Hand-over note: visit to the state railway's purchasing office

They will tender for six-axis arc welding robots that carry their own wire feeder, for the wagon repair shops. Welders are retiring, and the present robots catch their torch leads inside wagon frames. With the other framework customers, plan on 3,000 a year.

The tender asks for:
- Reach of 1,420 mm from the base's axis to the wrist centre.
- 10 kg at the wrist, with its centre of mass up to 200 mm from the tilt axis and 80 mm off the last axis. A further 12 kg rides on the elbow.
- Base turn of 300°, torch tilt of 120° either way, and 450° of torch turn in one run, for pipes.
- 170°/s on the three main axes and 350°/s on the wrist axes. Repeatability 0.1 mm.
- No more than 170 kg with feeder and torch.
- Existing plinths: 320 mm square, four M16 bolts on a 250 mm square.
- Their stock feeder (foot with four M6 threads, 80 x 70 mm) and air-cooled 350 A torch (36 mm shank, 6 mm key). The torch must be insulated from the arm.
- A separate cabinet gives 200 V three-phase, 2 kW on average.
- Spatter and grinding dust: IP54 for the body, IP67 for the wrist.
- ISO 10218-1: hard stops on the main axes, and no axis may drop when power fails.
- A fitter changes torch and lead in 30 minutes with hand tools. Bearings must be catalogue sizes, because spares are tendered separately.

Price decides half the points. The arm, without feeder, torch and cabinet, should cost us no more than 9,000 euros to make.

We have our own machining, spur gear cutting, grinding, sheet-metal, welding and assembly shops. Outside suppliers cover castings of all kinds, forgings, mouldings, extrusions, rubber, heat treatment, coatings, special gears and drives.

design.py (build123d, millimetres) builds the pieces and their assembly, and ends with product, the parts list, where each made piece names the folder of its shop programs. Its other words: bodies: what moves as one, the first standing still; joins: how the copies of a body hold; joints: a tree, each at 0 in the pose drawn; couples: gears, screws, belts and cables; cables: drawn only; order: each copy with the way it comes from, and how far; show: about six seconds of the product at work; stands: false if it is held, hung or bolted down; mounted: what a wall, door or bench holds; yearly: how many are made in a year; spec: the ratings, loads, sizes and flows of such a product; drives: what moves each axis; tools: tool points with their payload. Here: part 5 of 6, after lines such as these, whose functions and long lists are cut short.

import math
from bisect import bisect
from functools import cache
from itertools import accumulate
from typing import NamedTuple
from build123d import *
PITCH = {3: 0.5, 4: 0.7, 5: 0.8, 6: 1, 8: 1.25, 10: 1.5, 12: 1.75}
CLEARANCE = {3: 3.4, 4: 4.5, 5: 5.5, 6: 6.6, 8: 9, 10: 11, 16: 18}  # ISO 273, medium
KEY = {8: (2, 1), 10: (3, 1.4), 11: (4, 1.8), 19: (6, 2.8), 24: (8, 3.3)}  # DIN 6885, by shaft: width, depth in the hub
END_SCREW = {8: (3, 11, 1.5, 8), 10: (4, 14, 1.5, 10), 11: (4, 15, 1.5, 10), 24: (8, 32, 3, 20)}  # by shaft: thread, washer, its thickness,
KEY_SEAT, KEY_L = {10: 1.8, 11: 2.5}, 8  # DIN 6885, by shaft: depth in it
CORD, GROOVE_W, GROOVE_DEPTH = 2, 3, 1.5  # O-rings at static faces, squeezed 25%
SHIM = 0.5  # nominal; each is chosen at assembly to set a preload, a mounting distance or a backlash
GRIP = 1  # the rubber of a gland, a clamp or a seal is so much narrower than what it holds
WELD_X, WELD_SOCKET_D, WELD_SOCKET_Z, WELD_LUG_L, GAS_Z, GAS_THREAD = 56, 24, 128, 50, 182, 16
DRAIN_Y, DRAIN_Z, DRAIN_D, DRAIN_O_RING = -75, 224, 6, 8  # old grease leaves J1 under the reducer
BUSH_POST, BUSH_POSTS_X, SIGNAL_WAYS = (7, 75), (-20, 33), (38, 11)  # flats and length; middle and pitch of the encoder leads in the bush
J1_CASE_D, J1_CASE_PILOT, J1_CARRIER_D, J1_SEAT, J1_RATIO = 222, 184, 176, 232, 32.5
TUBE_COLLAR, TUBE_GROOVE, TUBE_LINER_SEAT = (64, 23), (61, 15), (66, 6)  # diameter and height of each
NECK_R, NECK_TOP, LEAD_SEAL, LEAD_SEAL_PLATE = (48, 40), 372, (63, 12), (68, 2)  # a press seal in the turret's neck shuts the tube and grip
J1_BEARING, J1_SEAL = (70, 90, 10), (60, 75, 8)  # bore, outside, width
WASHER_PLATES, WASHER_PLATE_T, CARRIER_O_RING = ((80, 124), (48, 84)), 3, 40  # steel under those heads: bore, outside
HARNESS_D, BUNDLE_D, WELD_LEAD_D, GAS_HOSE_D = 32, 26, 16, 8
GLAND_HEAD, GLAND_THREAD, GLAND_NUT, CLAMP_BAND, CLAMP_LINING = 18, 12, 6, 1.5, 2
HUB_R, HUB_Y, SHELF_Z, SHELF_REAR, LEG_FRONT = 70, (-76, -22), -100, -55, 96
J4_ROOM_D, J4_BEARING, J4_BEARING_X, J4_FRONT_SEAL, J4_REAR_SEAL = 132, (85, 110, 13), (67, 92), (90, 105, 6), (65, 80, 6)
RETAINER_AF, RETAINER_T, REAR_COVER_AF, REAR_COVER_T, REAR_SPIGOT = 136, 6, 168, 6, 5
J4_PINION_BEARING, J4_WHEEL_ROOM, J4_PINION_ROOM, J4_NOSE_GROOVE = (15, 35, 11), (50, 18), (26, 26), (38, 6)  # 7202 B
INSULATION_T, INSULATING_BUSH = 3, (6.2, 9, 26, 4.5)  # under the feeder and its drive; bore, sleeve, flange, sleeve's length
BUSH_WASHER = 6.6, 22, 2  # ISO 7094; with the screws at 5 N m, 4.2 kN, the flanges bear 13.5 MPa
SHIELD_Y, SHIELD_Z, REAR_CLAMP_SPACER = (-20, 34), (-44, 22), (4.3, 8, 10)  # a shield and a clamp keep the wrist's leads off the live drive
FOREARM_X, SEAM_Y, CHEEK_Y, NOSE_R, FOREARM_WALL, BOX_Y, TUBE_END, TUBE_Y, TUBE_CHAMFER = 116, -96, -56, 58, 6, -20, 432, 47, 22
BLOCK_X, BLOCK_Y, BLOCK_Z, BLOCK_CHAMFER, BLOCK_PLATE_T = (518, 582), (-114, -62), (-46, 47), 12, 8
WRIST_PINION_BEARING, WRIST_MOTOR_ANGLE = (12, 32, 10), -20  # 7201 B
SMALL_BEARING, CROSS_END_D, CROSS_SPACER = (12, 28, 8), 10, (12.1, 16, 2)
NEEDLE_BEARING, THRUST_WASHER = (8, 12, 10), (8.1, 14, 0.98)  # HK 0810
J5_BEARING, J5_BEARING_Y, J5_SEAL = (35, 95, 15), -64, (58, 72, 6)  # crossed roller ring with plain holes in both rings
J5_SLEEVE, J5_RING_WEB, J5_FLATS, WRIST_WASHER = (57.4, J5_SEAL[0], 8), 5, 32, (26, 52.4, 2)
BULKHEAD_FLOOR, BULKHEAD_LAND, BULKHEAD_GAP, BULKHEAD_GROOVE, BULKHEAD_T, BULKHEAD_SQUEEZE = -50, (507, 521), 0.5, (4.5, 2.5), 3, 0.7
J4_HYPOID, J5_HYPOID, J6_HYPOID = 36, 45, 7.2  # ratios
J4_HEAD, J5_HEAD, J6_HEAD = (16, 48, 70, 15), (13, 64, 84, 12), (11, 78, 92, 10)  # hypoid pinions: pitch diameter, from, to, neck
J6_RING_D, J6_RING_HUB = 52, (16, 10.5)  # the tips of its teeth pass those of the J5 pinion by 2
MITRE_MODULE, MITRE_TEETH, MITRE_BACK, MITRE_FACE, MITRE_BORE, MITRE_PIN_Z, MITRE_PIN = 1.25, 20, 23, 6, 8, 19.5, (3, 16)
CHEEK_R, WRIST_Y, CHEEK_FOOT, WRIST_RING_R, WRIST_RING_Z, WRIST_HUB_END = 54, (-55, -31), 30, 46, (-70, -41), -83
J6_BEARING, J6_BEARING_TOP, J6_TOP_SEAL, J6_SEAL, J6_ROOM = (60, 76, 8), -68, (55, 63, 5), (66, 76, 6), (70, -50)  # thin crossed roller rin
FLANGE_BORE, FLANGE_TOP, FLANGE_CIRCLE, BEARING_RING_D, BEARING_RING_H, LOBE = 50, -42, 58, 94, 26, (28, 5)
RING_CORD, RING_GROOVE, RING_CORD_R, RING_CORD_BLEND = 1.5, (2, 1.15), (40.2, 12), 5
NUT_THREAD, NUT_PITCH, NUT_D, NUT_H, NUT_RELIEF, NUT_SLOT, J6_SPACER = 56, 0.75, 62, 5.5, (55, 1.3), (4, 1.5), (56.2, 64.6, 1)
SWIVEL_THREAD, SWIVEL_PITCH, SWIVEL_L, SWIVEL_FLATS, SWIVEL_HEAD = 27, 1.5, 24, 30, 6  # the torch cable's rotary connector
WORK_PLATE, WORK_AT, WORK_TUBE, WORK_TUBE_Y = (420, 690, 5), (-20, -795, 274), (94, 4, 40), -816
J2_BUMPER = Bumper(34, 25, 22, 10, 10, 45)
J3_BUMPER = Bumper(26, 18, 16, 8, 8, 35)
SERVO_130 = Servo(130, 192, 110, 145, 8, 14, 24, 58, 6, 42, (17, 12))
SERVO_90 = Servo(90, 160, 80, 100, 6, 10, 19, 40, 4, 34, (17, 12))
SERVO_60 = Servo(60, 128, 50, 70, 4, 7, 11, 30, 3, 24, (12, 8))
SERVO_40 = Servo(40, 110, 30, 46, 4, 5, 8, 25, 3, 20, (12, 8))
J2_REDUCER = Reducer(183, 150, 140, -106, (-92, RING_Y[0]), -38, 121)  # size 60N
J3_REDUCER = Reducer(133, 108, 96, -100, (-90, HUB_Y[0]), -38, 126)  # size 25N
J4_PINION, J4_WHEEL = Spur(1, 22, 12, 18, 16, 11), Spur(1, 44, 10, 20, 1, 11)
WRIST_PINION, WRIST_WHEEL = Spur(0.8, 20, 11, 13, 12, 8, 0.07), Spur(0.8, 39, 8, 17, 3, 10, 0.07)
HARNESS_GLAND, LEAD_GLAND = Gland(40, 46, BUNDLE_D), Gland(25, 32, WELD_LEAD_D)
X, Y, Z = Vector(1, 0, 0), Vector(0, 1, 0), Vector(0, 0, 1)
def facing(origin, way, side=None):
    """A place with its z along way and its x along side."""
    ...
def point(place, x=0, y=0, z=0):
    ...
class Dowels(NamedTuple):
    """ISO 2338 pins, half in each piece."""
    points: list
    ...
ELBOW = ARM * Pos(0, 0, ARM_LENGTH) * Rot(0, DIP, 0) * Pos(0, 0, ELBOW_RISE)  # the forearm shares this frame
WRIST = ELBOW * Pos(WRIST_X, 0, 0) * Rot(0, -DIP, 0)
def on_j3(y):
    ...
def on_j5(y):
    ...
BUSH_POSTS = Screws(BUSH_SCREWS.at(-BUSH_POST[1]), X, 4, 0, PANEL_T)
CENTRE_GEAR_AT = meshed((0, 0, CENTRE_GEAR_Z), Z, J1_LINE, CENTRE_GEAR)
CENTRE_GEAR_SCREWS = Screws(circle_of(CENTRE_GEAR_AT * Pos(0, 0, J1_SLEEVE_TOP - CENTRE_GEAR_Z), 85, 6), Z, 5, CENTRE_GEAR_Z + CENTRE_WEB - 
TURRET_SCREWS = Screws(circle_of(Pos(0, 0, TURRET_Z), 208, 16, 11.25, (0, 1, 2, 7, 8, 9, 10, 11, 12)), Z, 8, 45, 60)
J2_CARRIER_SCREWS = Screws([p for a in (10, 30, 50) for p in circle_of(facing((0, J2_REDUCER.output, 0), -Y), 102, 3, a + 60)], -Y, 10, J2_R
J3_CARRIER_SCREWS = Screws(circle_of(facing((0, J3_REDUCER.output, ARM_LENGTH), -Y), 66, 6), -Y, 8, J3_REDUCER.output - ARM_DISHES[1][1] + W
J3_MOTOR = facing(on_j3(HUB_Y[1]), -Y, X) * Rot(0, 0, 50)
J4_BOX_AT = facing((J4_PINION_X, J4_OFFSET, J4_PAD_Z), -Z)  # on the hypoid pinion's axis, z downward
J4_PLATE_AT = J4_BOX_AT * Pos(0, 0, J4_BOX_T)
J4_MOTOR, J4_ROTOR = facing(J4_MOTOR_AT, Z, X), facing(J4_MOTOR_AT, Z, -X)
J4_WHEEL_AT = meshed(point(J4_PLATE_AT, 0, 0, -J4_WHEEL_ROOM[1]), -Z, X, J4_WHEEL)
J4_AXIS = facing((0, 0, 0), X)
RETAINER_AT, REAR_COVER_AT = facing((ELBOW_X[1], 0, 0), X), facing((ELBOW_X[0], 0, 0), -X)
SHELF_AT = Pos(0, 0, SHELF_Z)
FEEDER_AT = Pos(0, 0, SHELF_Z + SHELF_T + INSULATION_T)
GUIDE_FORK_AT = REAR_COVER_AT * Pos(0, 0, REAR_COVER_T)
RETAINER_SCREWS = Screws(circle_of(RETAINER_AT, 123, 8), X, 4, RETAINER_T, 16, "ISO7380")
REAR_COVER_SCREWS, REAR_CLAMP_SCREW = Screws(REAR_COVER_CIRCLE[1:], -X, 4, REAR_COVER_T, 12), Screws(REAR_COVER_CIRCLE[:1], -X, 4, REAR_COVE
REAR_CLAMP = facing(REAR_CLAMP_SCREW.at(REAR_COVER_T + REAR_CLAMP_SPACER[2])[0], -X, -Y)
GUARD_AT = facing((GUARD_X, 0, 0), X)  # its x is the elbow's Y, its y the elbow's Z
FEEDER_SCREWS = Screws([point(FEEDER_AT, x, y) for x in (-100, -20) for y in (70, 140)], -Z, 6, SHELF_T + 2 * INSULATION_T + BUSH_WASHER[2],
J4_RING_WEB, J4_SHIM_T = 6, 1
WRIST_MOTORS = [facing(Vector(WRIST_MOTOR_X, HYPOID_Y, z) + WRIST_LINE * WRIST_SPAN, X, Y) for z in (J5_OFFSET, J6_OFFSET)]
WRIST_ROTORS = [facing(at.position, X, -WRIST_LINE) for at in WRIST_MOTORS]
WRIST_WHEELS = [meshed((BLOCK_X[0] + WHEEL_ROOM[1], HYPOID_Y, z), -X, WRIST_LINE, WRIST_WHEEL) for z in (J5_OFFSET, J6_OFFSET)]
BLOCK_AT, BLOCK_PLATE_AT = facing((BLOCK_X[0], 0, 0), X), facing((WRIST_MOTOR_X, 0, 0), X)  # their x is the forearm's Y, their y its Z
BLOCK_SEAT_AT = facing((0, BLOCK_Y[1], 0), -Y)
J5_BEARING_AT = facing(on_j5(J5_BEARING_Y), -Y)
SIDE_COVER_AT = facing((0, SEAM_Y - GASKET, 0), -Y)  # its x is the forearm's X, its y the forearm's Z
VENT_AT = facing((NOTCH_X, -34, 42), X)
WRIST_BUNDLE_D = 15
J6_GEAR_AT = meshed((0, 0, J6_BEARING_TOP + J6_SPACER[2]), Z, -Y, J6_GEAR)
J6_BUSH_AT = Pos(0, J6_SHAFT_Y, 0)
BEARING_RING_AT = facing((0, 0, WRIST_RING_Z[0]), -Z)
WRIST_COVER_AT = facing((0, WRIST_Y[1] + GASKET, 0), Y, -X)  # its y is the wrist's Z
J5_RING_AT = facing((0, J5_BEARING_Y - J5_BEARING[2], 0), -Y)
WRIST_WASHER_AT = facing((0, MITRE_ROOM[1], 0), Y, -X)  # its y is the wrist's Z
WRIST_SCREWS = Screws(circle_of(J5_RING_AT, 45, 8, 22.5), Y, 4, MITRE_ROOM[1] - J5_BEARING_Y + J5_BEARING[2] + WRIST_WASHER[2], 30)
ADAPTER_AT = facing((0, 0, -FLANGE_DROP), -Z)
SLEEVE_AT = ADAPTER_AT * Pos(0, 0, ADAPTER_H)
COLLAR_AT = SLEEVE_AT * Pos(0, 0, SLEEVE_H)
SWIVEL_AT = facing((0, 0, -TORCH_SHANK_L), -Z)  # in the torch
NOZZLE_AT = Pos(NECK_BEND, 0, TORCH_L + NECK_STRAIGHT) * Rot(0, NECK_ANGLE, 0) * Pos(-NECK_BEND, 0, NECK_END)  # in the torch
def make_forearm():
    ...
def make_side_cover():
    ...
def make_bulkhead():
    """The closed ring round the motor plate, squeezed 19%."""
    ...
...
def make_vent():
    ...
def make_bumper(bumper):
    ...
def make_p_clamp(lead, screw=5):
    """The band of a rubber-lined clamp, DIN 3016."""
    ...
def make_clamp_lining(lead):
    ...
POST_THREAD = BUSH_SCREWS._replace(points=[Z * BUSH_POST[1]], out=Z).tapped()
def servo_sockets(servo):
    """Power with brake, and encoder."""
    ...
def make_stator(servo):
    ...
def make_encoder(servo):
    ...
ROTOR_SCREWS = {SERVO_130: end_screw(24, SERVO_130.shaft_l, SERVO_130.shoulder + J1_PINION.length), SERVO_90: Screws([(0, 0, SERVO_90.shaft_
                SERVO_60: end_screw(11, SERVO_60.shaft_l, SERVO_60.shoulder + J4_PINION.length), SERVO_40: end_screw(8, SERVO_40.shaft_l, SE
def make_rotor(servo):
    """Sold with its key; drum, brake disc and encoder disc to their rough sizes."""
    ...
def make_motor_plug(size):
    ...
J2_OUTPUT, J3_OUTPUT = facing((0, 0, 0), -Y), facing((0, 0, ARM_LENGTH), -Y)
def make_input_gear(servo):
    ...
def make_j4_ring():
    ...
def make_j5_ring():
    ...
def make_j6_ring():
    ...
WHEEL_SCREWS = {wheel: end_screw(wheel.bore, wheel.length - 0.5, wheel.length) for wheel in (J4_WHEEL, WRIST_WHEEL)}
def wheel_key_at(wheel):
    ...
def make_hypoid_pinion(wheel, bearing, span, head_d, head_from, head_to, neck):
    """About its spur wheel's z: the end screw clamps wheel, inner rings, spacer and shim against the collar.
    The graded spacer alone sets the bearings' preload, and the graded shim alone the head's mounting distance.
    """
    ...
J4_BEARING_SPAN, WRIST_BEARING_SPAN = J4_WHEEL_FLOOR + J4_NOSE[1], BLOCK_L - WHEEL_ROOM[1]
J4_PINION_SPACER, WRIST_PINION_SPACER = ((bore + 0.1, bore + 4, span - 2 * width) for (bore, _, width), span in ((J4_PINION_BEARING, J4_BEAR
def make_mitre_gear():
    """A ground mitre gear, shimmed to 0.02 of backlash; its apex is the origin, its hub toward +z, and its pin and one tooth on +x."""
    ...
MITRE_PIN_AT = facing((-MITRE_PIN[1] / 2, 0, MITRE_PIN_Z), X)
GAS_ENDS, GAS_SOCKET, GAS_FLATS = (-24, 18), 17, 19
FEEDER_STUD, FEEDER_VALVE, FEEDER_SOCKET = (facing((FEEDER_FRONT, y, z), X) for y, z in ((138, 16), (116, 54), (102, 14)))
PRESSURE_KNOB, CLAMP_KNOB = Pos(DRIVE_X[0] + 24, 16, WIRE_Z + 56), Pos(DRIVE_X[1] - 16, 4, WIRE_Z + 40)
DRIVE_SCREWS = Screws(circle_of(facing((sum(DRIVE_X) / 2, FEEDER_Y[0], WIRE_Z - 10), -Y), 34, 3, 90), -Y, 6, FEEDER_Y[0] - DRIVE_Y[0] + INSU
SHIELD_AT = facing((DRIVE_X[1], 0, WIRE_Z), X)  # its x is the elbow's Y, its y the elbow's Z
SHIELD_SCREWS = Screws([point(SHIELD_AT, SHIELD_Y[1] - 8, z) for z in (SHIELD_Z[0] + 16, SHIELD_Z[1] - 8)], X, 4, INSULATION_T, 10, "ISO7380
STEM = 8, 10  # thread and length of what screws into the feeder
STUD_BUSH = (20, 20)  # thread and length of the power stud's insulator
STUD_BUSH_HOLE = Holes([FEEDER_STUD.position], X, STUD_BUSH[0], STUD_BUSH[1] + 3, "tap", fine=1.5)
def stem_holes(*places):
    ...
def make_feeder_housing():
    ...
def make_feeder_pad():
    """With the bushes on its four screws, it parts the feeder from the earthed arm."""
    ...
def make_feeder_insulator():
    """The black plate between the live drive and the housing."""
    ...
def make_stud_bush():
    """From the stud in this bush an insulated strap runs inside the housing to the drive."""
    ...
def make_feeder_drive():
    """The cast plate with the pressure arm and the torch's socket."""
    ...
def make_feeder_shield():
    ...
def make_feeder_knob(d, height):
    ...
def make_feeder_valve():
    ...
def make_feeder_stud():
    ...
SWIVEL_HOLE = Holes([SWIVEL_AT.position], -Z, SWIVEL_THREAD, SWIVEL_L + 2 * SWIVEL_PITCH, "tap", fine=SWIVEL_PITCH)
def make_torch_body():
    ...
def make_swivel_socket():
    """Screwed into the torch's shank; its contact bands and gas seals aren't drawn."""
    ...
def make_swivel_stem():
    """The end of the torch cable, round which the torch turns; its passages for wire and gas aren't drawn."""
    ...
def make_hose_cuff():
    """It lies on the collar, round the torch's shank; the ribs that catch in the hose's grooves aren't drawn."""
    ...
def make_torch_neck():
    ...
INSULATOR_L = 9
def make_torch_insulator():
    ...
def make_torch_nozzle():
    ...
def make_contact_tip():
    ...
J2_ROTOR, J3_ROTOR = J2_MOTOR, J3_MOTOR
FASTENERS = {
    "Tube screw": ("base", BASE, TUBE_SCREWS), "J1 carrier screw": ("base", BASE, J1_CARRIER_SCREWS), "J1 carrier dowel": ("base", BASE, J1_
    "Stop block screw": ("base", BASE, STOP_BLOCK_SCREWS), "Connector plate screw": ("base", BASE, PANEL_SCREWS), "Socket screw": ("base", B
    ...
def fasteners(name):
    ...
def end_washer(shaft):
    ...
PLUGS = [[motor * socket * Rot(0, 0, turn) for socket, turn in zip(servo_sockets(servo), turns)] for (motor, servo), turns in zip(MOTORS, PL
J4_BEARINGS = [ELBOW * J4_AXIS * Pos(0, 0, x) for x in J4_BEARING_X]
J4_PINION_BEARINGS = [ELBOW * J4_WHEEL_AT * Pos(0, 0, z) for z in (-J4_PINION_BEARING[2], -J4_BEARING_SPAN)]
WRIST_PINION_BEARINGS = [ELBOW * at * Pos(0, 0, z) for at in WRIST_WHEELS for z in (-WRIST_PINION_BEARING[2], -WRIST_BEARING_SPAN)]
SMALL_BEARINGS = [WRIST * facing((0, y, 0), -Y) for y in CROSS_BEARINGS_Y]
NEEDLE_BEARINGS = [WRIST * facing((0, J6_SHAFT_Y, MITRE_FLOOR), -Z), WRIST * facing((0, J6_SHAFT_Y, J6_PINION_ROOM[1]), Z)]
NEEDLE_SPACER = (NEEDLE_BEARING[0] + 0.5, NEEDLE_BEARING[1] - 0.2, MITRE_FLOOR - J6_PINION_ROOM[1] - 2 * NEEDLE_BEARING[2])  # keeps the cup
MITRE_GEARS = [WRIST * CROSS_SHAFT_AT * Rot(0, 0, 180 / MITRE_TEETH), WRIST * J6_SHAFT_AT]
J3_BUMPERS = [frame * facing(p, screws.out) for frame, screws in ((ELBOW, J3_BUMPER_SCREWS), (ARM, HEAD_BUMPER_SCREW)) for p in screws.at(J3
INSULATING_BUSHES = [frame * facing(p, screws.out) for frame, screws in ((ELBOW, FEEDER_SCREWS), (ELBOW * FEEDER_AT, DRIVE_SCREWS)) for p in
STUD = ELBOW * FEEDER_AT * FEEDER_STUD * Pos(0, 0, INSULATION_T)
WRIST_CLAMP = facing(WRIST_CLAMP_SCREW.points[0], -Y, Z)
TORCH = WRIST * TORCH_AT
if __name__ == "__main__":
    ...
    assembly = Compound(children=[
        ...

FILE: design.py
        ELBOW * J3_ROTOR * make_input_gear(SERVO_90),  # J3 reducer input-1
        ELBOW * facing(on_j3(HUB_Y[0] - GROOVE_DEPTH / 2), Y) * make_o_ring(J3_REDUCER.body),  # J3 O-ring-1
        *fasteners("J3 case screw"),  # J3 case screw
        ELBOW * J3_MOTOR * make_stator(SERVO_90),  # J3 stator-1
        ELBOW * J3_MOTOR * make_encoder(SERVO_90),  # J3 encoder-1
        ELBOW * J3_ROTOR * make_rotor(SERVO_90),  # J3 rotor-1
        ELBOW * J3_MOTOR * Pos(0, 0, -GROOVE_DEPTH / 2) * make_o_ring(SERVO_90.pilot),  # J3 motor O-ring-1
        *fasteners("J3 motor screw"),  # J3 motor screw
        *fasteners("J3 end screw"),  # J3 end screw
        *[at * make_bumper(J3_BUMPER) for at in J3_BUMPERS],  # J3 bumper
        *fasteners("J3 bumper screw"),  # J3 bumper screw
        *fasteners("Head bumper screw"),  # Head bumper screw

        *[at * make_inner_ring(J4_BEARING) for at in J4_BEARINGS],  # J4 bearing inner ring
        *[at * make_outer_ring(J4_BEARING) for at in J4_BEARINGS],  # J4 bearing outer ring
        J4_BEARINGS[0] * Pos(0, 0, J4_BEARING[2]) * make_j4_spacer(),  # J4 bearing spacer-1
        ELBOW * RETAINER_AT * make_j4_retainer(),  # J4 retainer-1
        ELBOW * RETAINER_AT * Pos(0, 0, -GROOVE_DEPTH / 2) * make_o_ring(J4_BEARING[1]),  # Retainer O-ring-1
        ELBOW * RETAINER_AT * Pos(0, 0, RETAINER_T - 2) * Rot(180, 0, 0) * make_lip_seal(*J4_FRONT_SEAL),  # J4 front seal-1
        *fasteners("Retainer screw"),  # Retainer screw
        ELBOW * J4_AXIS * make_j4_spindle(),  # J4 spindle-1
        ELBOW * J4_AXIS * make_j4_liner(),  # J4 liner-1
        J4_BEARINGS[1] * Pos(0, 0, J4_BEARING[2]) * make_shim(J4_BEARING),  # J4 bearing shim-1
        J4_BEARINGS[0] * Pos(0, 0, -J4_SHIM_T) * make_j4_ring_shim(),  # J4 ring shim-1
        ELBOW * J4_AXIS * make_j4_ring(),  # J4 ring gear-1
        *fasteners("Spindle screw"),  # Spindle screw
        *fasteners("Spindle dowel"),  # Spindle dowel
        ELBOW * REAR_COVER_AT * make_j4_rear_cover(),  # J4 rear cover-1
        ELBOW * REAR_COVER_AT * Pos(0, 0, -GROOVE_DEPTH / 2) * make_o_ring(J4_ROOM_D),  # Rear cover O-ring-1
        ELBOW * REAR_COVER_AT * Pos(0, 0, REAR_COVER_T - 2) * Rot(180, 0, 0) * make_lip_seal(*J4_REAR_SEAL),  # J4 rear seal-1
        *fasteners("Rear cover screw"),  # Rear cover screw

        ELBOW * REAR_CLAMP * Pos(0, 0, -REAR_CLAMP_SPACER[2]) * make_ring(*REAR_CLAMP_SPACER),  # Rear clamp spacer-1
        ELBOW * REAR_CLAMP * make_p_clamp(WRIST_BUNDLE_D, REAR_CLAMP_SCREW.d),  # Rear clamp-1
        ELBOW * REAR_CLAMP * make_clamp_lining(WRIST_BUNDLE_D),  # Rear clamp lining-1
        *fasteners("Rear clamp screw"),  # Rear clamp screw
        ELBOW * J4_AXIS * make_guide_tube(),  # Guide tube-1
        ELBOW * GUIDE_FORK_AT * make_guide_fork(),  # Guide fork-1
        *fasteners("Guide screw"),  # Guide screw
        ELBOW * J4_BOX_AT * make_j4_pinion_housing(),  # J4 pinion housing-1
        ELBOW * J4_BOX_AT * Pos(0, 0, -J4_NOSE_GROOVE[1] - GROOVE_W / 2) * make_o_ring(J4_NOSE_GROOVE[0]),  # J4 housing O-ring-1
        J4_PINION_BEARINGS[1] * Pos(0, 0, -SHIM) * make_shim(J4_PINION_BEARING),  # J4 pinion shim-1
        J4_PINION_BEARINGS[1] * Pos(0, 0, J4_PINION_BEARING[2]) * make_ring(*J4_PINION_SPACER),  # J4 pinion spacer-1
        *[at * make_inner_ring(J4_PINION_BEARING) for at in J4_PINION_BEARINGS],  # J4 pinion bearing inner ring
        *[at * make_outer_ring(J4_PINION_BEARING) for at in J4_PINION_BEARINGS],  # J4 pinion bearing outer ring
        ELBOW * J4_WHEEL_AT * make_hypoid_pinion(J4_WHEEL, J4_PINION_BEARING, J4_BEARING_SPAN, *J4_HEAD),  # J4 hypoid pinion-1
        ELBOW * J4_WHEEL_AT * wheel_key_at(J4_WHEEL) * make_key(J4_WHEEL.bore),  # J4 wheel key-1
        ELBOW * J4_WHEEL_AT * make_j4_wheel(),  # J4 wheel-1
        ELBOW * J4_WHEEL_AT * Pos(0, 0, J4_WHEEL.length) * end_washer(J4_WHEEL.bore),  # J4 wheel washer-1
        *fasteners("J4 wheel screw"),  # J4 wheel screw
        ELBOW * J4_PLATE_AT * make_j4_motor_plate(),  # J4 motor plate-1
        *fasteners("J4 plate dowel"),  # J4 plate dowel
        *fasteners("J4 housing screw"),  # J4 housing screw
        ELBOW * J4_MOTOR * make_stator(SERVO_60),  # J4 stator-1
        ELBOW * J4_MOTOR * make_encoder(SERVO_60),  # J4 encoder-1
        ELBOW * J4_ROTOR * make_rotor(SERVO_60),  # J4 rotor-1
        ELBOW * J4_MOTOR * Pos(0, 0, -GROOVE_DEPTH / 2) * make_o_ring(SERVO_60.pilot),  # J4 motor O-ring-1
        ELBOW * J4_ROTOR * Pos(0, 0, SERVO_60.shoulder) * make_j4_pinion(),  # J4 motor pinion-1
        ELBOW * J4_ROTOR * Pos(0, 0, SERVO_60.shoulder + J4_PINION.length) * end_washer(SERVO_60.shaft),  # J4 end washer-1
        *fasteners("J4 end screw"),  # J4 end screw
        *fasteners("J4 motor screw"),  # J4 motor screw
        ELBOW * GUARD_AT * make_j4_guard(),  # J4 guard-1
        *fasteners("Guard screw"),  # Guard screw

        ELBOW * SHELF_AT * make_feeder_shelf(),  # Feeder shelf-1
        *fasteners("Shelf screw"),  # Shelf screw
        ELBOW * FEEDER_AT * make_feeder_pad(),  # Feeder pad-1
        ELBOW * FEEDER_AT * make_feeder_housing(),  # Feeder housing-1
        ELBOW * FEEDER_AT * make_feeder_insulator(),  # Feeder insulator-1
        ELBOW * FEEDER_AT * make_feeder_drive(),  # Feeder drive-1
        ELBOW * FEEDER_AT * PRESSURE_KNOB * make_feeder_knob(24, 52),  # Feeder pressure knob-1
        ELBOW * FEEDER_AT * CLAMP_KNOB * make_feeder_knob(27, 26),  # Feeder clamp knob-1
        ELBOW * FEEDER_AT * FEEDER_VALVE * make_feeder_valve(),  # Feeder gas valve-1
        ELBOW * FEEDER_AT * FEEDER_STUD * make_stud_bush(),  # Feeder stud bush-1
        STUD * make_feeder_stud(),  # Feeder power stud-1
        ELBOW * FEEDER_AT * SHIELD_AT * make_feeder_shield(),  # Feeder shield-1
        *fasteners("Shield screw"),  # Shield screw
        *[at * make_insulating_bush() for at in INSULATING_BUSHES],  # Insulating bush
        *[at * Pos(0, 0, INSULATION_T) * make_ring(*BUSH_WASHER) for at in INSULATING_BUSHES],  # Bush washer
        *fasteners("Feeder screw"),  # Feeder screw
        *fasteners("Feeder drive screw"),  # Feeder drive screw

        ELBOW * make_forearm(),  # Forearm-1
        ELBOW * J5_BEARING_AT * make_j5_outer_ring(),  # J5 bearing outer ring-1
        WRIST * facing((0, J5_BEARING_Y, 0), -Y) * make_j5_inner_ring(),  # J5 bearing inner ring-1
        *fasteners("J5 bearing screw"),  # J5 bearing screw
        ELBOW * facing(on_j5(CHEEK_Y - 0.5), -Y) * make_lip_seal(*J5_SEAL),  # J5 seal-1
        ELBOW * BLOCK_AT * make_wrist_gear_block(),  # Wrist gear block-1
        ELBOW * BLOCK_PLATE_AT * make_wrist_motor_plate(),  # Wrist motor plate-1
        *fasteners("Motor plate screw"),  # Motor plate screw
        *fasteners("Motor plate dowel"),  # Motor plate dowel
        *fasteners("Gear block screw"),  # Gear block screw
        *fasteners("Gear block dowel"),  # Gear block dowel
        ELBOW * BLOCK_SEAT_AT * make_block_shim(),  # Gear block shim-1
        ELBOW * BLOCK_PLATE_AT * Pos(0, 0, (BLOCK_PLATE_T - BULKHEAD_T) / 2) * make_bulkhead(),  # Bulkhead-1
        *[at * Pos(0, 0, -SHIM) * make_shim(WRIST_PINION_BEARING) for at in WRIST_PINION_BEARINGS[1::2]],  # Wrist pinion shim
        *[at * Pos(0, 0, WRIST_PINION_BEARING[2]) * make_ring(*WRIST_PINION_SPACER) for at in WRIST_PINION_BEARINGS[1::2]],  # Wrist pinion spacer
        *[at * make_inner_ring(WRIST_PINION_BEARING) for at in WRIST_PINION_BEARINGS],  # Wrist pinion bearing inner ring
        *[at * make_outer_ring(WRIST_PINION_BEARING) for at in WRIST_PINION_BEARINGS],  # Wrist pinion bearing outer ring
        ELBOW * WRIST_WHEELS[0] * make_hypoid_pinion(WRIST_WHEEL, WRIST_PINION_BEARING, WRIST_BEARING_SPAN, *J5_HEAD),  # J5 hypoid pinion-1
        ELBOW * WRIST_WHEELS[1] * make_hypoid_pinion(WRIST_WHEEL, WRIST_PINION_BEARING, WRIST_BEARING_SPAN, *J6_HEAD),  # J6 hypoid pinion-1
        *[ELBOW * at * wheel_key_at(WRIST_WHEEL) * make_key(WRIST_WHEEL.bore) for at in WRIST_WHEELS],  # Wrist wheel key
        *[ELBOW * at * part for part in [make_wrist_wheel()] for at in WRIST_WHEELS],  # Wrist wheel
        *[ELBOW * at * part for part in [make_stator(SERVO_40)] for at in WRIST_MOTORS],  # Wrist stator
        *[ELBOW * at * part for part in [make_encoder(SERVO_40)] for at in WRIST_MOTORS],  # Wrist encoder
        *[ELBOW * at * part for part in [make_rotor(SERVO_40)] for at in WRIST_ROTORS],  # Wrist rotor
        *[ELBOW * at * Pos(0, 0, -GROOVE_DEPTH / 2) * make_o_ring(SERVO_40.pilot) for at in WRIST_MOTORS],  # Wrist motor O-ring
        *[ELBOW * at * Pos(0, 0, SERVO_40.shoulder) * part for part in [make_wrist_pinion()] for at in WRIST_ROTORS],  # Wrist motor pinion
        *[ELBOW * at * Pos(0, 0, WRIST_WHEEL.length) * end_washer(WRIST_WHEEL.bore) for at in WRIST_WHEELS],  # Wrist wheel washer
        *[ELBOW * at * Pos(0, 0, SERVO_40.shoulder + WRIST_PINION.length) * end_washer(SERVO_40.shaft) for at in WRIST_ROTORS],  # Small end washer
        *fasteners("J5 wheel screw"),  # J5 wheel screw
        *fasteners("J6 wheel screw"),  # J6 wheel screw
        *fasteners("J5 end screw"),  # J5 end screw
        *fasteners("J6 end screw"),  # J6 end screw
        *fasteners("Wrist motor screw"),  # Wrist motor screw
        *[at * make_motor_plug(SERVO_130.sockets[0]) for at, _ in PLUGS[:3]],  # Large motor plug
        *[at * make_motor_plug(SERVO_130.sockets[1]) for _, at in PLUGS[:3]],  # Large encoder plug
        *[at * make_motor_plug(SERVO_40.sockets[0]) for at, _ in PLUGS[3:]],  # Small motor plug
        *[at * make_motor_plug(SERVO_40.sockets[1]) for _, at in PLUGS[3:]],  # Small encoder plug
        ELBOW * WRIST_CLAMP * make_p_clamp(WRIST_BUNDLE_D),  # Wrist clamp-1
        ELBOW * WRIST_CLAMP * make_clamp_lining(WRIST_BUNDLE_D),  # Wrist clamp lining-1
        *fasteners("Wrist clamp screw"),  # Wrist clamp screw
        ELBOW * SIDE_COVER_AT * make_side_gasket(),  # Side gasket-1
        ELBOW * SIDE_COVER_AT * make_side_cover(),  # Side cover-1
        *fasteners("Side cover screw"),  # Side cover screw
        ELBOW * make_hood(),  # Hood-1
        ELBOW * make_hood_lip(),  # Hood lip-1
        *fasteners("Upper hood screw"),  # Upper hood screw
        *fasteners("Lower hood screw"),  # Lower hood screw
        ELBOW * VENT_AT * make_vent(),  # Vent-1

        WRIST * make_wrist_housing(),  # Wrist housing-1
        WRIST * facing((0, J5_BEARING_Y, 0), Y) * make_ring(*J5_SLEEVE),  # J5 wear sleeve-1
        WRIST * J5_RING_AT * make_j5_ring(),  # J5 ring gear-1
        WRIST * WRIST_WASHER_AT * make_wrist_washer_plate(),  # Wrist washer plate-1
        *fasteners("Wrist screw"),  # Wrist screw
        SMALL_BEARINGS[0] * Pos(0, 0, -SHIM) * make_shim(SMALL_BEARING),  # Small shim-1
        *[at * make_inner_ring(SMALL_BEARING) for at in SMALL_BEARINGS],  # Small bearing inner ring
        *[at * make_outer_ring(SMALL_BEARING) for at in SMALL_BEARINGS],  # Small bearing outer ring
        SMALL_BEARINGS[0] * Pos(0, 0, -CROSS_SLEEVE[2]) * make_ring(*CROSS_SLEEVE),  # Cross sleeve-1
        SMALL_BEARINGS[1] * Pos(0, 0, SMALL_BEARING[2]) * make_ring(*CROSS_SPACER),  # Cross spacer-1
        MITRE_GEARS[0] * make_cross_shaft(),  # Cross shaft-1
        MITRE_GEARS[0] * CROSS_KEY_AT * make_key(CROSS_END_D),  # Cross key-1
        MITRE_GEARS[0] * Pos(0, 0, CROSS_RING_SEAT) * make_j6_ring(),  # J6 ring gear-1
        MITRE_GEARS[0] * Pos(0, 0, CROSS_RING_SEAT + J6_RING_HUB[1]) * end_washer(CROSS_END_D),  # Cross shaft washer-1
        *fasteners("Cross shaft screw"),  # Cross shaft screw
        *[at * part for part in [make_mitre_gear()] for at in MITRE_GEARS],  # Mitre gear
        *[at * MITRE_PIN_AT * make_ring(1.8, *MITRE_PIN, 0.2) for at in MITRE_GEARS],  # Mitre pin
        MITRE_GEARS[1] * make_j6_pinion_shaft(),  # J6 pinion shaft-1
        WRIST * J6_BUSH_AT * make_j6_bush(),  # J6 bush-1
        *[at * make_needle_bearing() for at in NEEDLE_BEARINGS],  # Needle bearing
        NEEDLE_BEARINGS[0] * Pos(0, 0, NEEDLE_BEARING[2]) * make_ring(*NEEDLE_SPACER),  # Needle spacer-1
        *[at * Pos(0, 0, -THRUST_WASHER[2]) * make_ring(*THRUST_WASHER) for at in NEEDLE_BEARINGS],  # Thrust washer
        WRIST * WRIST_COVER_AT * make_wrist_gasket(),  # Wrist gasket-1
        WRIST * WRIST_COVER_AT * make_wrist_cover(),  # Wrist cover-1
        *fasteners("Wrist cover screw"),  # Wrist cover screw
        WRIST * facing((0, 0, J6_SEAL_TOP), -Z) * make_lip_seal(*J6_TOP_SEAL),  # J6 upper seal-1
        WRIST * make_flange(),  # Flange-1
        WRIST * Pos(0, 0, FLANGE_TOP) * make_flange_lip(),  # Flange lip-1
        WRIST * J6_GEAR_AT * make_j6_gear(),  # J6 gear-1
        WRIST * Pos(0, 0, J6_BEARING_TOP) * make_ring(*J6_SPACER),  # J6 spacer-1
        WRIST * Pos(0, 0, J6_GEAR_TOP) * make_flange_nut(),  # Flange nut-1
        WRIST * Pos(0, 0, J6_BEARING_FOOT) * make_inner_ring(J6_BEARING),  # J6 bearing inner ring-1
        WRIST * Pos(0, 0, J6_BEARING_FOOT) * make_outer_ring(J6_BEARING),  # J6 bearing outer ring-1
        WRIST * BEARING_RING_AT * make_bearing_ring(),  # Bearing ring-1
        WRIST * BEARING_RING_AT * Pos(0, 0, RING_GROOVE[1] / 2) * make_ring_cord(),  # Ring cord-1
        WRIST * Pos(0, 0, J6_BEARING_FOOT - SHIM) * make_ring(*J6_RING_SHIM),  # J6 bearing shim-1
        WRIST * Pos(0, 0, WRIST_RING_Z[0] - BEARING_RING_H) * make_lip_seal(*J6_SEAL),  # J6 lower seal-1
        *fasteners("Bearing ring screw"),  # Bearing ring screw

        WRIST * ADAPTER_AT * make_torch_adapter(),  # Torch adapter-1
        *fasteners("Adapter screw"),  # Adapter screw
        *fasteners("Adapter dowel"),  # Adapter dowel
        WRIST * SLEEVE_AT * make_torch_sleeve(),  # Torch sleeve-1
        WRIST * COLLAR_AT * make_torch_collar(),  # Torch collar-1
        *fasteners("Sleeve dowel"),  # Sleeve dowel
        *fasteners("Collar dowel"),  # Collar dowel
        *fasteners("Mount screw"),  # Mount screw
        *[WRIST * COLLAR_AT * facing(way * (tip - 0.02 + COLLAR_SCREW_L) + Z * COLLAR_SCREW_Z, way) * make_set_screw(5, COLLAR_SCREW_L) for way, tip in COLLAR_SCREWS],  # Collar set screw
        TORCH * make_hose_cuff(),  # Hose cuff-1
        TORCH * make_torch_body(),  # Torch body-1
        TORCH * SWIVEL_AT * make_swivel_socket(),  # Swivel socket-1
        TORCH * SWIVEL_AT * make_swivel_stem(),  # Swivel stem-1
        TORCH * make_torch_neck(),  # Torch neck-1
        TORCH * NOZZLE_AT * make_torch_insulator(),  # Torch insulator-1
        TORCH * NOZZLE_AT * Pos(0, 0, INSULATOR_L) * make_torch_nozzle(),  # Torch nozzle-1
        TORCH * NOZZLE_AT * Pos(0, 0, INSULATOR_L) * make_contact_tip(),  # Contact tip-1
        Pos(*WORK_AT) * make_work_plate(),  # Work plate-1
        Pos(0, WORK_TUBE_Y, WORK_AT[2]) * make_work_tube(),  # Work tube-1
    ])


# The product

YELLOW, BLACK, RED, GREY = "#f0dc3c paint", "#161616 paint", "#b81c22 plastic", "#4c4f50 paint"


def made(folder, material, finish, **more):
    return {"folder": folder, "material": material, "finish": finish, **more}


def unit(name, material, finish, grams, *threads):
    return {"bought": name, "material": material, "finish": finish, "grams": grams, **({"threads": [t for some in threads for t in some]} if threads else {})}


def thread(place, d, pitch, start, end, male=True):
    return [{"male": male, "d": d, "pitch": pitch, "from": point(place, z=start), "to": point(place, z=end)}]


def motor_pieces(name, bought, servo, grams):
    power, signal = (thread(at, size, 1, 2, 2 + 0.6 * size) for at, size in zip(servo_sockets(servo), servo.sockets))
    return {f"{name} stator": unit(bought, "steel", BLACK, round(0.66 * grams), power), f"{name} encoder": unit(bought, "PBT-GF30", RED, round(0.04 * grams), signal),
            f"{name} rotor": unit(bought, "steel", "steel", round(0.3 * grams), ROTOR_SCREWS[servo].tapped().threads())}


def motor_plug(rating, size, grams):
    return unit(f"angled plug M{size}, IP67, {rating}", "zinc", "black plastic", grams, thread(Pos(), size, 1, 2, 2 + 0.6 * size, False))


def screw_plug(d):
    return unit(f"screw plug DIN 906 M{d} x 1", "steel", "blackened steel", round(d * d / 25, 1), thread(Pos(), d, 1, 0, -PLUG_THREAD))


def stop_bumper(bumper, grams):
    return unit(f"stop bumper {bumper.d} x {bumper.length}, polyurethane on a steel core with a spigot of {bumper.spigot}", "steel", "#6b5a32 plastic", grams)


def bearing_pieces(name, bought, grams=None):
    return {f"{name} {ring} ring": unit(bought, "bearing steel 100Cr6", "steel", round(share * grams)) if grams else {"bought": bought} for ring, share in (("inner", 0.4), ("outer", 0.6))}


def seal(size):
    return unit("slim rubber-covered radial lip seal {} x {} x {}".format(*size), "rubber NBR", "black rubber", round(size[1] / 5))


def o_ring(bore):
    return {"bought": f"ORING {bore}x{CORD}"}


def washer(shaft):
    d, outside, thickness, _ = END_SCREW[shaft]
    return unit(f"shaft end washer {CLEARANCE[d]} x {outside} x {thickness}", "steel", "blackened steel", round(outside ** 2 * thickness / 180, 1))


def parallel_key(shaft):
    width = KEY[shaft][0]
    return unit(f"parallel key DIN 6885 A {width} x {width} x {KEY_L}", "steel", "steel", round(width ** 2 * KEY_L / 140, 1))


def shim(bearing):
    return graded("shim ring", shim_size(bearing), 0.02)


def graded(kind, size, step):
    bore, outside, thickness = size
    return unit(f"ground {kind} {bore:g} x {outside:g} x {thickness:g}, graded in steps of {step}", "steel", "steel", round((outside ** 2 - bore ** 2) * thickness / 162, 1))


def gland_pieces(name, gland, grams):
    bought = f"split strain-relief gland M{gland.thread} x 1.5, with a slit insert for a lead of {gland.lead}"
    return {name: unit(bought, "PA6-GF30", "black plastic", grams, thread(Pos(), gland.thread, 1.5, 0, -GLAND_THREAD)), f"{name} insert": unit(bought, "rubber NBR", "black rubber", round(grams / 6)),
            f"{name} nut": unit(f"split lock nut M{gland.thread} x 1.5", "PA6-GF30", "black plastic", round(grams / 5), thread(Pos(), gland.thread, 1.5, 0, GLAND_NUT, False))}


def clamp_pieces(name, lead, screw, grams):
    bought = f"rubber-lined P-clamp DIN 3016, {lead - GRIP}, for M{screw}"
    return {name: unit(bought, "steel", "zinc steel", grams), f"{name} lining": unit(bought, "rubber NBR", "black rubber", round(grams / 5))}


def standard(these):
    if isinstance(these, Dowels):
        return {"bought": f"ISO2338 {these.d}x{these.length}"}
    return {"bought": f"{these.standard} M{these.d}x{these.length}", "finish": "blackened steel"}


def named(text):
    """Copies from a list of names: "Pin-2" is one, "Pin-2..4" three; a name without a number is copy 1, or all of a set of fasteners."""
    copies = []
    for item in text.split(", "):
        name, _, numbers = item.rpartition("-")
        if not numbers[0].isdigit():
            name, numbers = item, f"1..{len(FASTENERS[item][2].points) if item in FASTENERS else 1}"
        low, _, high = numbers.partition("..")
        copies += [f"{name}-{k}" for k in range(int(low), int(high or low) + 1)]
    return copies


J1_REDUCER_NAME = "hollow two-stage cycloidal reducer, size 50C, 32.5:1, 490 N m, with main bearings and seal"
J2_REDUCER_NAME = "two-stage cycloidal reducer, size 60N, 121:1, 600 N m, with main bearings, seal and input gear"
J3_REDUCER_NAME = "two-stage cycloidal reducer, size 25N, 126:1, 245 N m, with main bearings, seal and input gear"
HYPOID_NAME = "hypoid reducer set {}:1, ring and pinion lapped together, case-hardened"
FEEDER_NAME, TORCH_NAME = "four-roll robot wire feeder 42 V 90 W with gas valve", "air-cooled through-arm welding torch 350 A, 45 degree neck"
SWIVEL_NAME = f"rotary connector for a through-arm torch cable, 350 A, M{SWIVEL_THREAD} x {SWIVEL_PITCH}, for current, wire and gas"
POWER_CONNECTOR = "coded modular heavy-duty connector size 16B, IP65, socket with gasket and latched plug: 2 x 3 poles 690 V 40 A, 12 poles 250 V 10 A, 17 poles 160 V 10 A, earth on the frame"
SIGNAL_CONNECTOR = "coded heavy-duty connector size 16B, IP65, socket with gasket and latched plug: 40 poles 250 V 10 A"
WELD_SOCKET_NAME = "insulated panel socket for welding cable, 400 A, with gasket, bolted lug and boot"
LEAD_SEAL_NAME = f"split press seal for a bore of {LEAD_SEAL[0]}, IP65, with six holes for leads"
SERVO_NAME = "AC servo motor 200 V {}, IP67 with shaft seal, 24 V brake, thermal protector and absolute encoder"
GEAR_STEEL, CAST_ALLOY, PLATE_ALLOY = "case-hardening steel 16MnCr5", "aluminium A356", "aluminium 6061-T6"  # the foundry treats A356 to T6
STEM_THREAD = thread(Pos(), STEM[0], PITCH[STEM[0]], 0, -STEM[1])

PIECES = {
    "Base": made("base", CAST_ALLOY, GREY), "Turret": made("turret", "cast iron", YELLOW), "Lower arm": made("lower_arm", CAST_ALLOY, YELLOW),
    "Elbow housing": made("elbow_housing", CAST_ALLOY, YELLOW), "Forearm": made("forearm", CAST_ALLOY, YELLOW), "Wrist housing": made("wrist_housing", CAST_ALLOY, YELLOW),
    "Side cover": made("side_cover", "aluminium A380", YELLOW), "Wrist cover": made("wrist_cover", "aluminium A380", YELLOW),
    "Side gasket": made("side_gasket", "rubber NBR", "black rubber"), "Wrist gasket": made("wrist_gasket", "rubber NBR", "black rubber"),
    "J4 retainer": made("j4_retainer", PLATE_ALLOY, YELLOW), "J4 rear cover": made("j4_rear_cover", PLATE_ALLOY, YELLOW),
    "J4 pinion housing": made("j4_pinion_housing", PLATE_ALLOY, YELLOW), "J4 motor plate": made("j4_motor_plate", PLATE_ALLOY, YELLOW),
    "Wrist gear block": made("wrist_gear_block", PLATE_ALLOY, "aluminium"), "Wrist motor plate": made("wrist_motor_plate", PLATE_ALLOY, "aluminium"),
    "Cable tube": made("cable_tube", "steel C45", "blackened steel"), "J4 spindle": made("j4_spindle", "alloy steel 42CrMo4", "steel"),
    "Cross shaft": made("cross_shaft", "alloy steel 42CrMo4", "steel"), "J6 bush": made("j6_bush", "steel C45", "steel"),
    "Flange": made("flange", "alloy steel 42CrMo4", "blackened steel", threads=thread(Pos(), NUT_THREAD, NUT_PITCH, NUT_TOP, GEAR_SEAT_TOP + NUT_RELIEF[1])),
    "Flange nut": made("flange_nut", "steel C45", "steel", threads=thread(Pos(), NUT_THREAD, NUT_PITCH, 0, NUT_H, False)),
    "Bearing ring": made("bearing_ring", "steel C45", "blackened steel"), "J4 bearing spacer": made("j4_bearing_spacer", "steel C45", "steel"),
    "Centre gear": made("centre_gear", GEAR_STEEL, "steel"), "J1 pinion": made("j1_pinion", GEAR_STEEL, "steel"), "J4 motor pinion": made("j4_motor_pinion", GEAR_STEEL, "steel"),
    "J4 wheel": made("j4_wheel", GEAR_STEEL, "steel"), "Wrist motor pinion": made("wrist_motor_pinion", GEAR_STEEL, "steel"), "Wrist wheel": made("wrist_wheel", GEAR_STEEL, "steel"),
    "J6 pinion shaft": made("j6_pinion_shaft", GEAR_STEEL, "steel"), "J6 gear": made("j6_gear", "alloy steel 42CrMo4", "steel"),
    "Connector plate": made("connector_plate", "steel DC01", GREY), "Bush plate": made("bush_plate", "steel DC01", "zinc steel"),
    "Stop block": made("stop_block", "alloy steel 42CrMo4", "blackened steel"), "J1 bumper": made("j1_bumper", "alloy steel 42CrMo4", "blackened steel"),
    "Guide tube": made("guide_tube", "stainless steel 304", "stainless steel"), "Guide fork": made("guide_fork", "stainless steel 304", "stainless steel"),
    "Turret bracket": made("turret_bracket", "mild steel S235", YELLOW), "Wrist washer plate": made("wrist_washer_plate", "structural steel S355", "steel"),
    "Harness bracket": made("harness_bracket", "mild steel S235", YELLOW), "Cable cover": made("cable_cover", "steel DC01", YELLOW),
    "Hood": made("hood", "steel DC01", YELLOW), "Feeder shelf": made("feeder_shelf", "structural steel S355", BLACK), "J4 guard": made("j4_guard", "mild steel S235", YELLOW),
    "J2 washer plate": made("j2_washer_plate", "structural steel S355", "blackened steel"), "J3 washer plate": made("j3_washer_plate", "structural steel S355", "blackened steel"),
    "J4 ring shim": made("j4_ring_shim", "spring steel", "steel"), "Gear block shim": made("gear_block_shim", "spring steel", "steel"),
    "J4 liner": made("j4_liner", "acetal (POM)", "black plastic"), "Cable bush": made("cable_bush", "rubber NBR", "black rubber"), "Bulkhead": made("bulkhead", "rubber NBR", "black rubber"),
    "J1 liner": made("j1_liner", "acetal (POM)", "black plastic"), "Feeder pad": made("feeder_pad", "acetal (POM)", "black plastic"),

    "Hood lip": made("hood_lip", "phenolic laminate", "black plastic"), "Flange lip": made("flange_lip", "phenolic laminate", "black plastic"),
    "Torch adapter": made("torch_adapter", "phenolic laminate", "black plastic"), "Torch sleeve": made("torch_sleeve", PLATE_ALLOY, "aluminium"), "Torch collar": made("torch_collar", PLATE_ALLOY, BLACK),
    "Floor cover": made("floor_cover", "galvanised steel DX51D", "zinc steel"), "Floor gasket": made("floor_gasket", "rubber NBR", "black rubber"),
    "Panel gasket": made("panel_gasket", "foam", "black rubber"), "Feeder shield": made("feeder_shield", "acetal (POM)", "black plastic"),
    "Work plate": {**unit("steel plate 5 thick, cut to size", "mild steel S235", "steel", 11370), "prop": True},
    "Work tube": {**unit("steel tube 94 x 4, cut to length", "mild steel S235", "blackened steel", 355), "prop": True},

    **motor_pieces("Main", SERVO_NAME.format("2 kW, 8 N m, to 4500 rpm, 130 square"), SERVO_130, 9600),
    **motor_pieces("J3", SERVO_NAME.format("1 kW, 2.4 N m, to 5000 rpm, 90 square"), SERVO_90, 4300),
    **motor_pieces("J4", SERVO_NAME.format("400 W, 1.27 N m, to 6000 rpm, 60 square"), SERVO_60, 1700),
    **motor_pieces("Wrist", SERVO_NAME.format("150 W, 0.48 N m, to 6000 rpm, 40 square"), SERVO_40, 800),
    "J1 reducer case": unit(J1_REDUCER_NAME, "steel", "blackened steel", 5400, TURRET_SCREWS.tapped().threads()), "J1 reducer carrier": unit(J1_REDUCER_NAME, "steel", "steel", 8000),
    "J1 reducer input": unit(J1_REDUCER_NAME, "steel", "steel", 1200, CENTRE_GEAR_SCREWS.tapped().seen_from(CENTRE_GEAR_AT).threads()),
    "J2 reducer case": unit(J2_REDUCER_NAME, "steel", "blackened steel", 2300), "J2 reducer input": unit(J2_REDUCER_NAME, "steel", "steel", 400),
    "J2 reducer carrier": unit(J2_REDUCER_NAME, "steel", "steel", 6600, J2_CARRIER_SCREWS.tapped().seen_from(J2_OUTPUT).threads()),
    "J3 reducer case": unit(J3_REDUCER_NAME, "steel", "blackened steel", 1200), "J3 reducer input": unit(J3_REDUCER_NAME, "steel", "steel", 220),
    "J3 reducer carrier": unit(J3_REDUCER_NAME, "steel", "steel", 2600, J3_CARRIER_SCREWS.tapped().seen_from(J3_OUTPUT).threads()),
    "J4 ring gear": unit(HYPOID_NAME.format(J4_HYPOID), "steel", "steel", 520),
    "J4 hypoid pinion": unit(HYPOID_NAME.format(J4_HYPOID), "steel", "steel", 110, WHEEL_SCREWS[J4_WHEEL].tapped().threads()),
    "J5 ring gear": unit(HYPOID_NAME.format(J5_HYPOID), "steel", "steel", 250, WRIST_SCREWS.tapped(WRIST_SCREWS.length - WRIST_SCREWS.grip).seen_from(J5_RING_AT).threads()),
    "J5 hypoid pinion": unit(HYPOID_NAME.format(J5_HYPOID), "steel", "steel", 85, WHEEL_SCREWS[WRIST_WHEEL].tapped().threads()),
    "J6 ring gear": unit(HYPOID_NAME.format(J6_HYPOID), "steel", "steel", 70),
    "J6 hypoid pinion": unit(HYPOID_NAME.format(J6_HYPOID), "steel", "steel", 80, WHEEL_SCREWS[WRIST_WHEEL].tapped().threads()),
    "Mitre gear": unit("hardened and ground mitre gear, module 1.25, 20 teeth, bore 8, hub cross-drilled 3", "steel", "steel", 30),
    "Mitre pin": unit("spring pin ISO 8752 {} x {}".format(*MITRE_PIN), "spring steel", "blackened steel", 0.6),
    "Cross key": parallel_key(CROSS_END_D), "J4 wheel key": parallel_key(J4_WHEEL.bore), "Wrist wheel key": parallel_key(WRIST_WHEEL.bore),
    "Lead clamp nut": {"bought": "ISO4032 M5"}, "Collar set screw": {"bought": f"ISO4026 M5x{COLLAR_SCREW_L}"},
    **bearing_pieces("Centre bearing", "ball bearing 6814, 70 x 90 x 10", 135), **bearing_pieces("J4 bearing", "thin-section angular-contact bearing 71817, 85 x 110 x 13", 260),
    **bearing_pieces("J4 pinion bearing", "angular-contact bearing 7202 B, 15 x 35 x 11", 45), **bearing_pieces("Wrist pinion bearing", "angular-contact bearing 7201 B, 12 x 32 x 10", 36),
    **bearing_pieces("Small bearing", "angular-contact bearing 7001 A, 12 x 28 x 8, matched for a back-to-back pair with light preload", 21),
    "Needle bearing": unit("drawn-cup needle bearing HK 0810, 8 x 12 x 10", "bearing steel 100Cr6", "steel", 3), "Thrust washer": unit("bronze thrust washer 8 x 14 x 1, graded in steps of 0.02", "bronze", "bronze", 0.9),
    "Needle spacer": unit("spacer sleeve {} x {} x {}".format(*NEEDLE_SPACER), "steel", "steel", 2), "Rear clamp spacer": unit("spacer sleeve {} x {} x {}".format(*REAR_CLAMP_SPACER), "steel", "zinc steel", 3),
    "Bush spacer": unit(f"hexagon spacer M4 x {BUSH_POST[1]}, male and female", "steel", "zinc steel", 24, thread(Pos(), 4, PITCH[4], 0, -BUSH_POSTS.length), POST_THREAD.threads()),
    "Cross spacer": graded("spacer ring", CROSS_SPACER, 0.02), "Cross sleeve": graded("spacer sleeve", CROSS_SLEEVE, 0.02), "J6 bearing shim": graded("shim ring", J6_RING_SHIM, 0.02),
    "J4 pinion spacer": graded("spacer sleeve", J4_PINION_SPACER, 0.005), "Wrist pinion spacer": graded("spacer sleeve", WRIST_PINION_SPACER, 0.005),
    "J6 spacer": unit("ground shim ring {} x {} x {}".format(*J6_SPACER), "steel", "steel", 6),
    "J5 wear sleeve": unit("stainless wear sleeve for a lip seal, {} x {} x {}".format(*J5_SLEEVE), "stainless steel", "stainless steel", 3.4),
    "J4 bearing shim": shim(J4_BEARING), "J4 pinion shim": shim(J4_PINION_BEARING), "Wrist pinion shim": shim(WRIST_PINION_BEARING), "Small shim": shim(SMALL_BEARING),
    **bearing_pieces("J5 bearing", "crossed roller bearing CRBD 03515 C with plain holes in both rings, 35 x 95 x 15", 620), **bearing_pieces("J6 bearing", "crossed roller bearing RA6008, 60 x 76 x 8", 90),
    "Tube seal": seal(J1_SEAL), "J4 front seal": seal(J4_FRONT_SEAL), "J4 rear seal": seal(J4_REAR_SEAL), "J5 seal": seal(J5_SEAL), "J6 upper seal": seal(J6_TOP_SEAL), "J6 lower seal": seal(J6_SEAL),
    "J1 O-ring": o_ring(J1_CASE_PILOT), "J2 O-ring": o_ring(J2_REDUCER.body), "J3 O-ring": o_ring(J3_REDUCER.body),
    "Main motor O-ring": o_ring(SERVO_130.pilot), "J3 motor O-ring": o_ring(SERVO_90.pilot), "J4 motor O-ring": o_ring(SERVO_60.pilot), "Wrist motor O-ring": o_ring(SERVO_40.pilot),
    "Tube O-ring": o_ring(TUBE_GROOVE[0]), "Carrier O-ring": o_ring(CARRIER_O_RING), "Retainer O-ring": o_ring(J4_BEARING[1]), "Rear cover O-ring": o_ring(J4_ROOM_D), "J4 housing O-ring": o_ring(J4_NOSE_GROOVE[0]),
    "Drain O-ring": o_ring(DRAIN_O_RING), "Ring cord": unit(f"endless O-ring cord {RING_CORD}, NBR 70", "rubber NBR", "black rubber", 0.6),
    "J1 end washer": washer(SERVO_130.shaft), "J4 end washer": washer(SERVO_60.shaft), "J4 wheel washer": washer(J4_WHEEL.bore), "Small end washer": washer(SERVO_40.shaft),
    "Cross shaft washer": washer(CROSS_END_D), "Wrist wheel washer": washer(WRIST_WHEEL.bore),
    "Grease plug": screw_plug(10), "Oil plug": screw_plug(8),
    "Vent": unit("air purge fitting M6", "brass", "black plastic", 6, thread(Pos(), 6, 1, 0, -6)),
    "J2 bumper": stop_bumper(J2_BUMPER, 95), "J3 bumper": stop_bumper(J3_BUMPER, 40),
    "Insulating bush": unit("insulating bush for M6 with a wide flange", "PA6-GF30", "black plastic", 2),
    "Bush washer": unit("washer ISO 7094, {} x {} x {}".format(*BUSH_WASHER), "steel", "zinc steel", 5.4),
    **gland_pieces("Harness gland", HARNESS_GLAND, 36), **gland_pieces("Lead gland", LEAD_GLAND, 16),
    **clamp_pieces("Harness clamp", BUNDLE_D, 5, 14), **clamp_pieces("Lead clamp", WELD_LEAD_D, 5, 10), **clamp_pieces("Wrist clamp", WRIST_BUNDLE_D, 5, 10), **clamp_pieces("Rear clamp", WRIST_BUNDLE_D, 4, 10),
    "Lead seal": unit(LEAD_SEAL_NAME, "rubber NBR", "black rubber", 28), "Lead seal plates": unit(LEAD_SEAL_NAME, "stainless steel", "stainless steel", 72),
    "Harness socket": unit(POWER_CONNECTOR, "aluminium", "#6d7174 paint", 260), "Harness plug": unit(POWER_CONNECTOR, "aluminium", "#6d7174 paint", 380),
    "Signal socket": unit(SIGNAL_CONNECTOR, "aluminium", "#6d7174 paint", 260), "Signal plug": unit(SIGNAL_CONNECTOR, "aluminium", "#6d7174 paint", 380),
    "Welding socket": unit(WELD_SOCKET_NAME, "brass", "black plastic", 110), "Welding lug": unit(WELD_SOCKET_NAME, "copper", "black rubber", 45),
    "Gas inlet": unit(f"bulkhead push-in union M{GAS_THREAD} x 1 for hose {GAS_HOSE_D} at both ends, with sealing washer", "brass", "brass", 38, thread(Pos(), GAS_THREAD, 1, 0, GAS_ENDS[0] + 4)),
    "Gas inlet nut": unit(f"lock nut M{GAS_THREAD} x 1", "brass", "brass", 6, thread(Pos(), GAS_THREAD, 1, 0, GLAND_NUT, False)),
    "Earth lug": unit("ring terminal M4 for 4 mm2, with toothed washer", "copper", "tin", 3),
    "Battery box": unit("battery box 6 V, IP54 with its gasket and lid, and four alkaline C cells, for the encoders", "ABS", "black plastic", 340),
    "Large motor plug": motor_plug("keyed for motor and brake, 630 V 20 A", SERVO_130.sockets[0], 45), "Large encoder plug": motor_plug("A-coded, 8 poles, 30 V 2 A", SERVO_130.sockets[1], 20),
    "Small motor plug": motor_plug("M-coded, 5 poles and earth, 630 V 8 A", SERVO_40.sockets[0], 20), "Small encoder plug": motor_plug("6 poles, 30 V 1.5 A", SERVO_40.sockets[1], 8),
    "Feeder housing": unit(FEEDER_NAME, "steel", "#a81e20 paint", 4300, FEEDER_SCREWS.tapped().seen_from(FEEDER_AT).threads(), DRIVE_SCREWS.tapped().threads(),
                           STUD_BUSH_HOLE.threads(), stem_holes(FEEDER_VALVE)[0].threads()),
    "Feeder insulator": unit(FEEDER_NAME, "bakelite", "black plastic", 75),
    "Feeder stud bush": unit(FEEDER_NAME, "bakelite", "black plastic", 11, thread(Pos(), STUD_BUSH[0], STUD_BUSH_HOLE.pitch, 0, -STUD_BUSH[1]), stem_holes(Pos(0, 0, INSULATION_T))[0].threads()),
    "Feeder drive": unit(FEEDER_NAME, "aluminium", "aluminium", 1400, SHIELD_SCREWS.tapped().threads(), *[holes.threads() for holes in stem_holes(PRESSURE_KNOB, CLAMP_KNOB)]),
    "Feeder pressure knob": unit(FEEDER_NAME, "PA6-GF30", "black plastic", 40, STEM_THREAD), "Feeder clamp knob": unit(FEEDER_NAME, "PA6-GF30", "black plastic", 25, STEM_THREAD),
    "Feeder gas valve": unit(FEEDER_NAME, "brass", "black plastic", 130, STEM_THREAD), "Feeder power stud": unit(FEEDER_NAME, "brass", "black rubber", 80, STEM_THREAD),
    "Hose cuff": unit("snap-on end ring for corrugated hose NW 36", "PA6", "black plastic", 20),
    "Swivel socket": unit(SWIVEL_NAME, "brass", "brass", 75, thread(Pos(), SWIVEL_THREAD, SWIVEL_PITCH, 0, -SWIVEL_L)), "Swivel stem": unit(SWIVEL_NAME, "copper", "copper", 70),
    "Torch body": unit(TORCH_NAME, "aluminium", "aluminium", 520, SWIVEL_HOLE.threads()), "Torch neck": unit(TORCH_NAME, "stainless steel", "chrome", 230),
    "Torch insulator": unit(TORCH_NAME, "bakelite", "black plastic", 5), "Torch nozzle": unit(TORCH_NAME, "copper", "copper", 70), "Contact tip": unit(TORCH_NAME, "copper", "copper", 50),
    **{name: standard(these) for name, (_, _, these) in FASTENERS.items()}, "Retainer screw": {**standard(RETAINER_SCREWS), "finish": "zinc steel"},
}
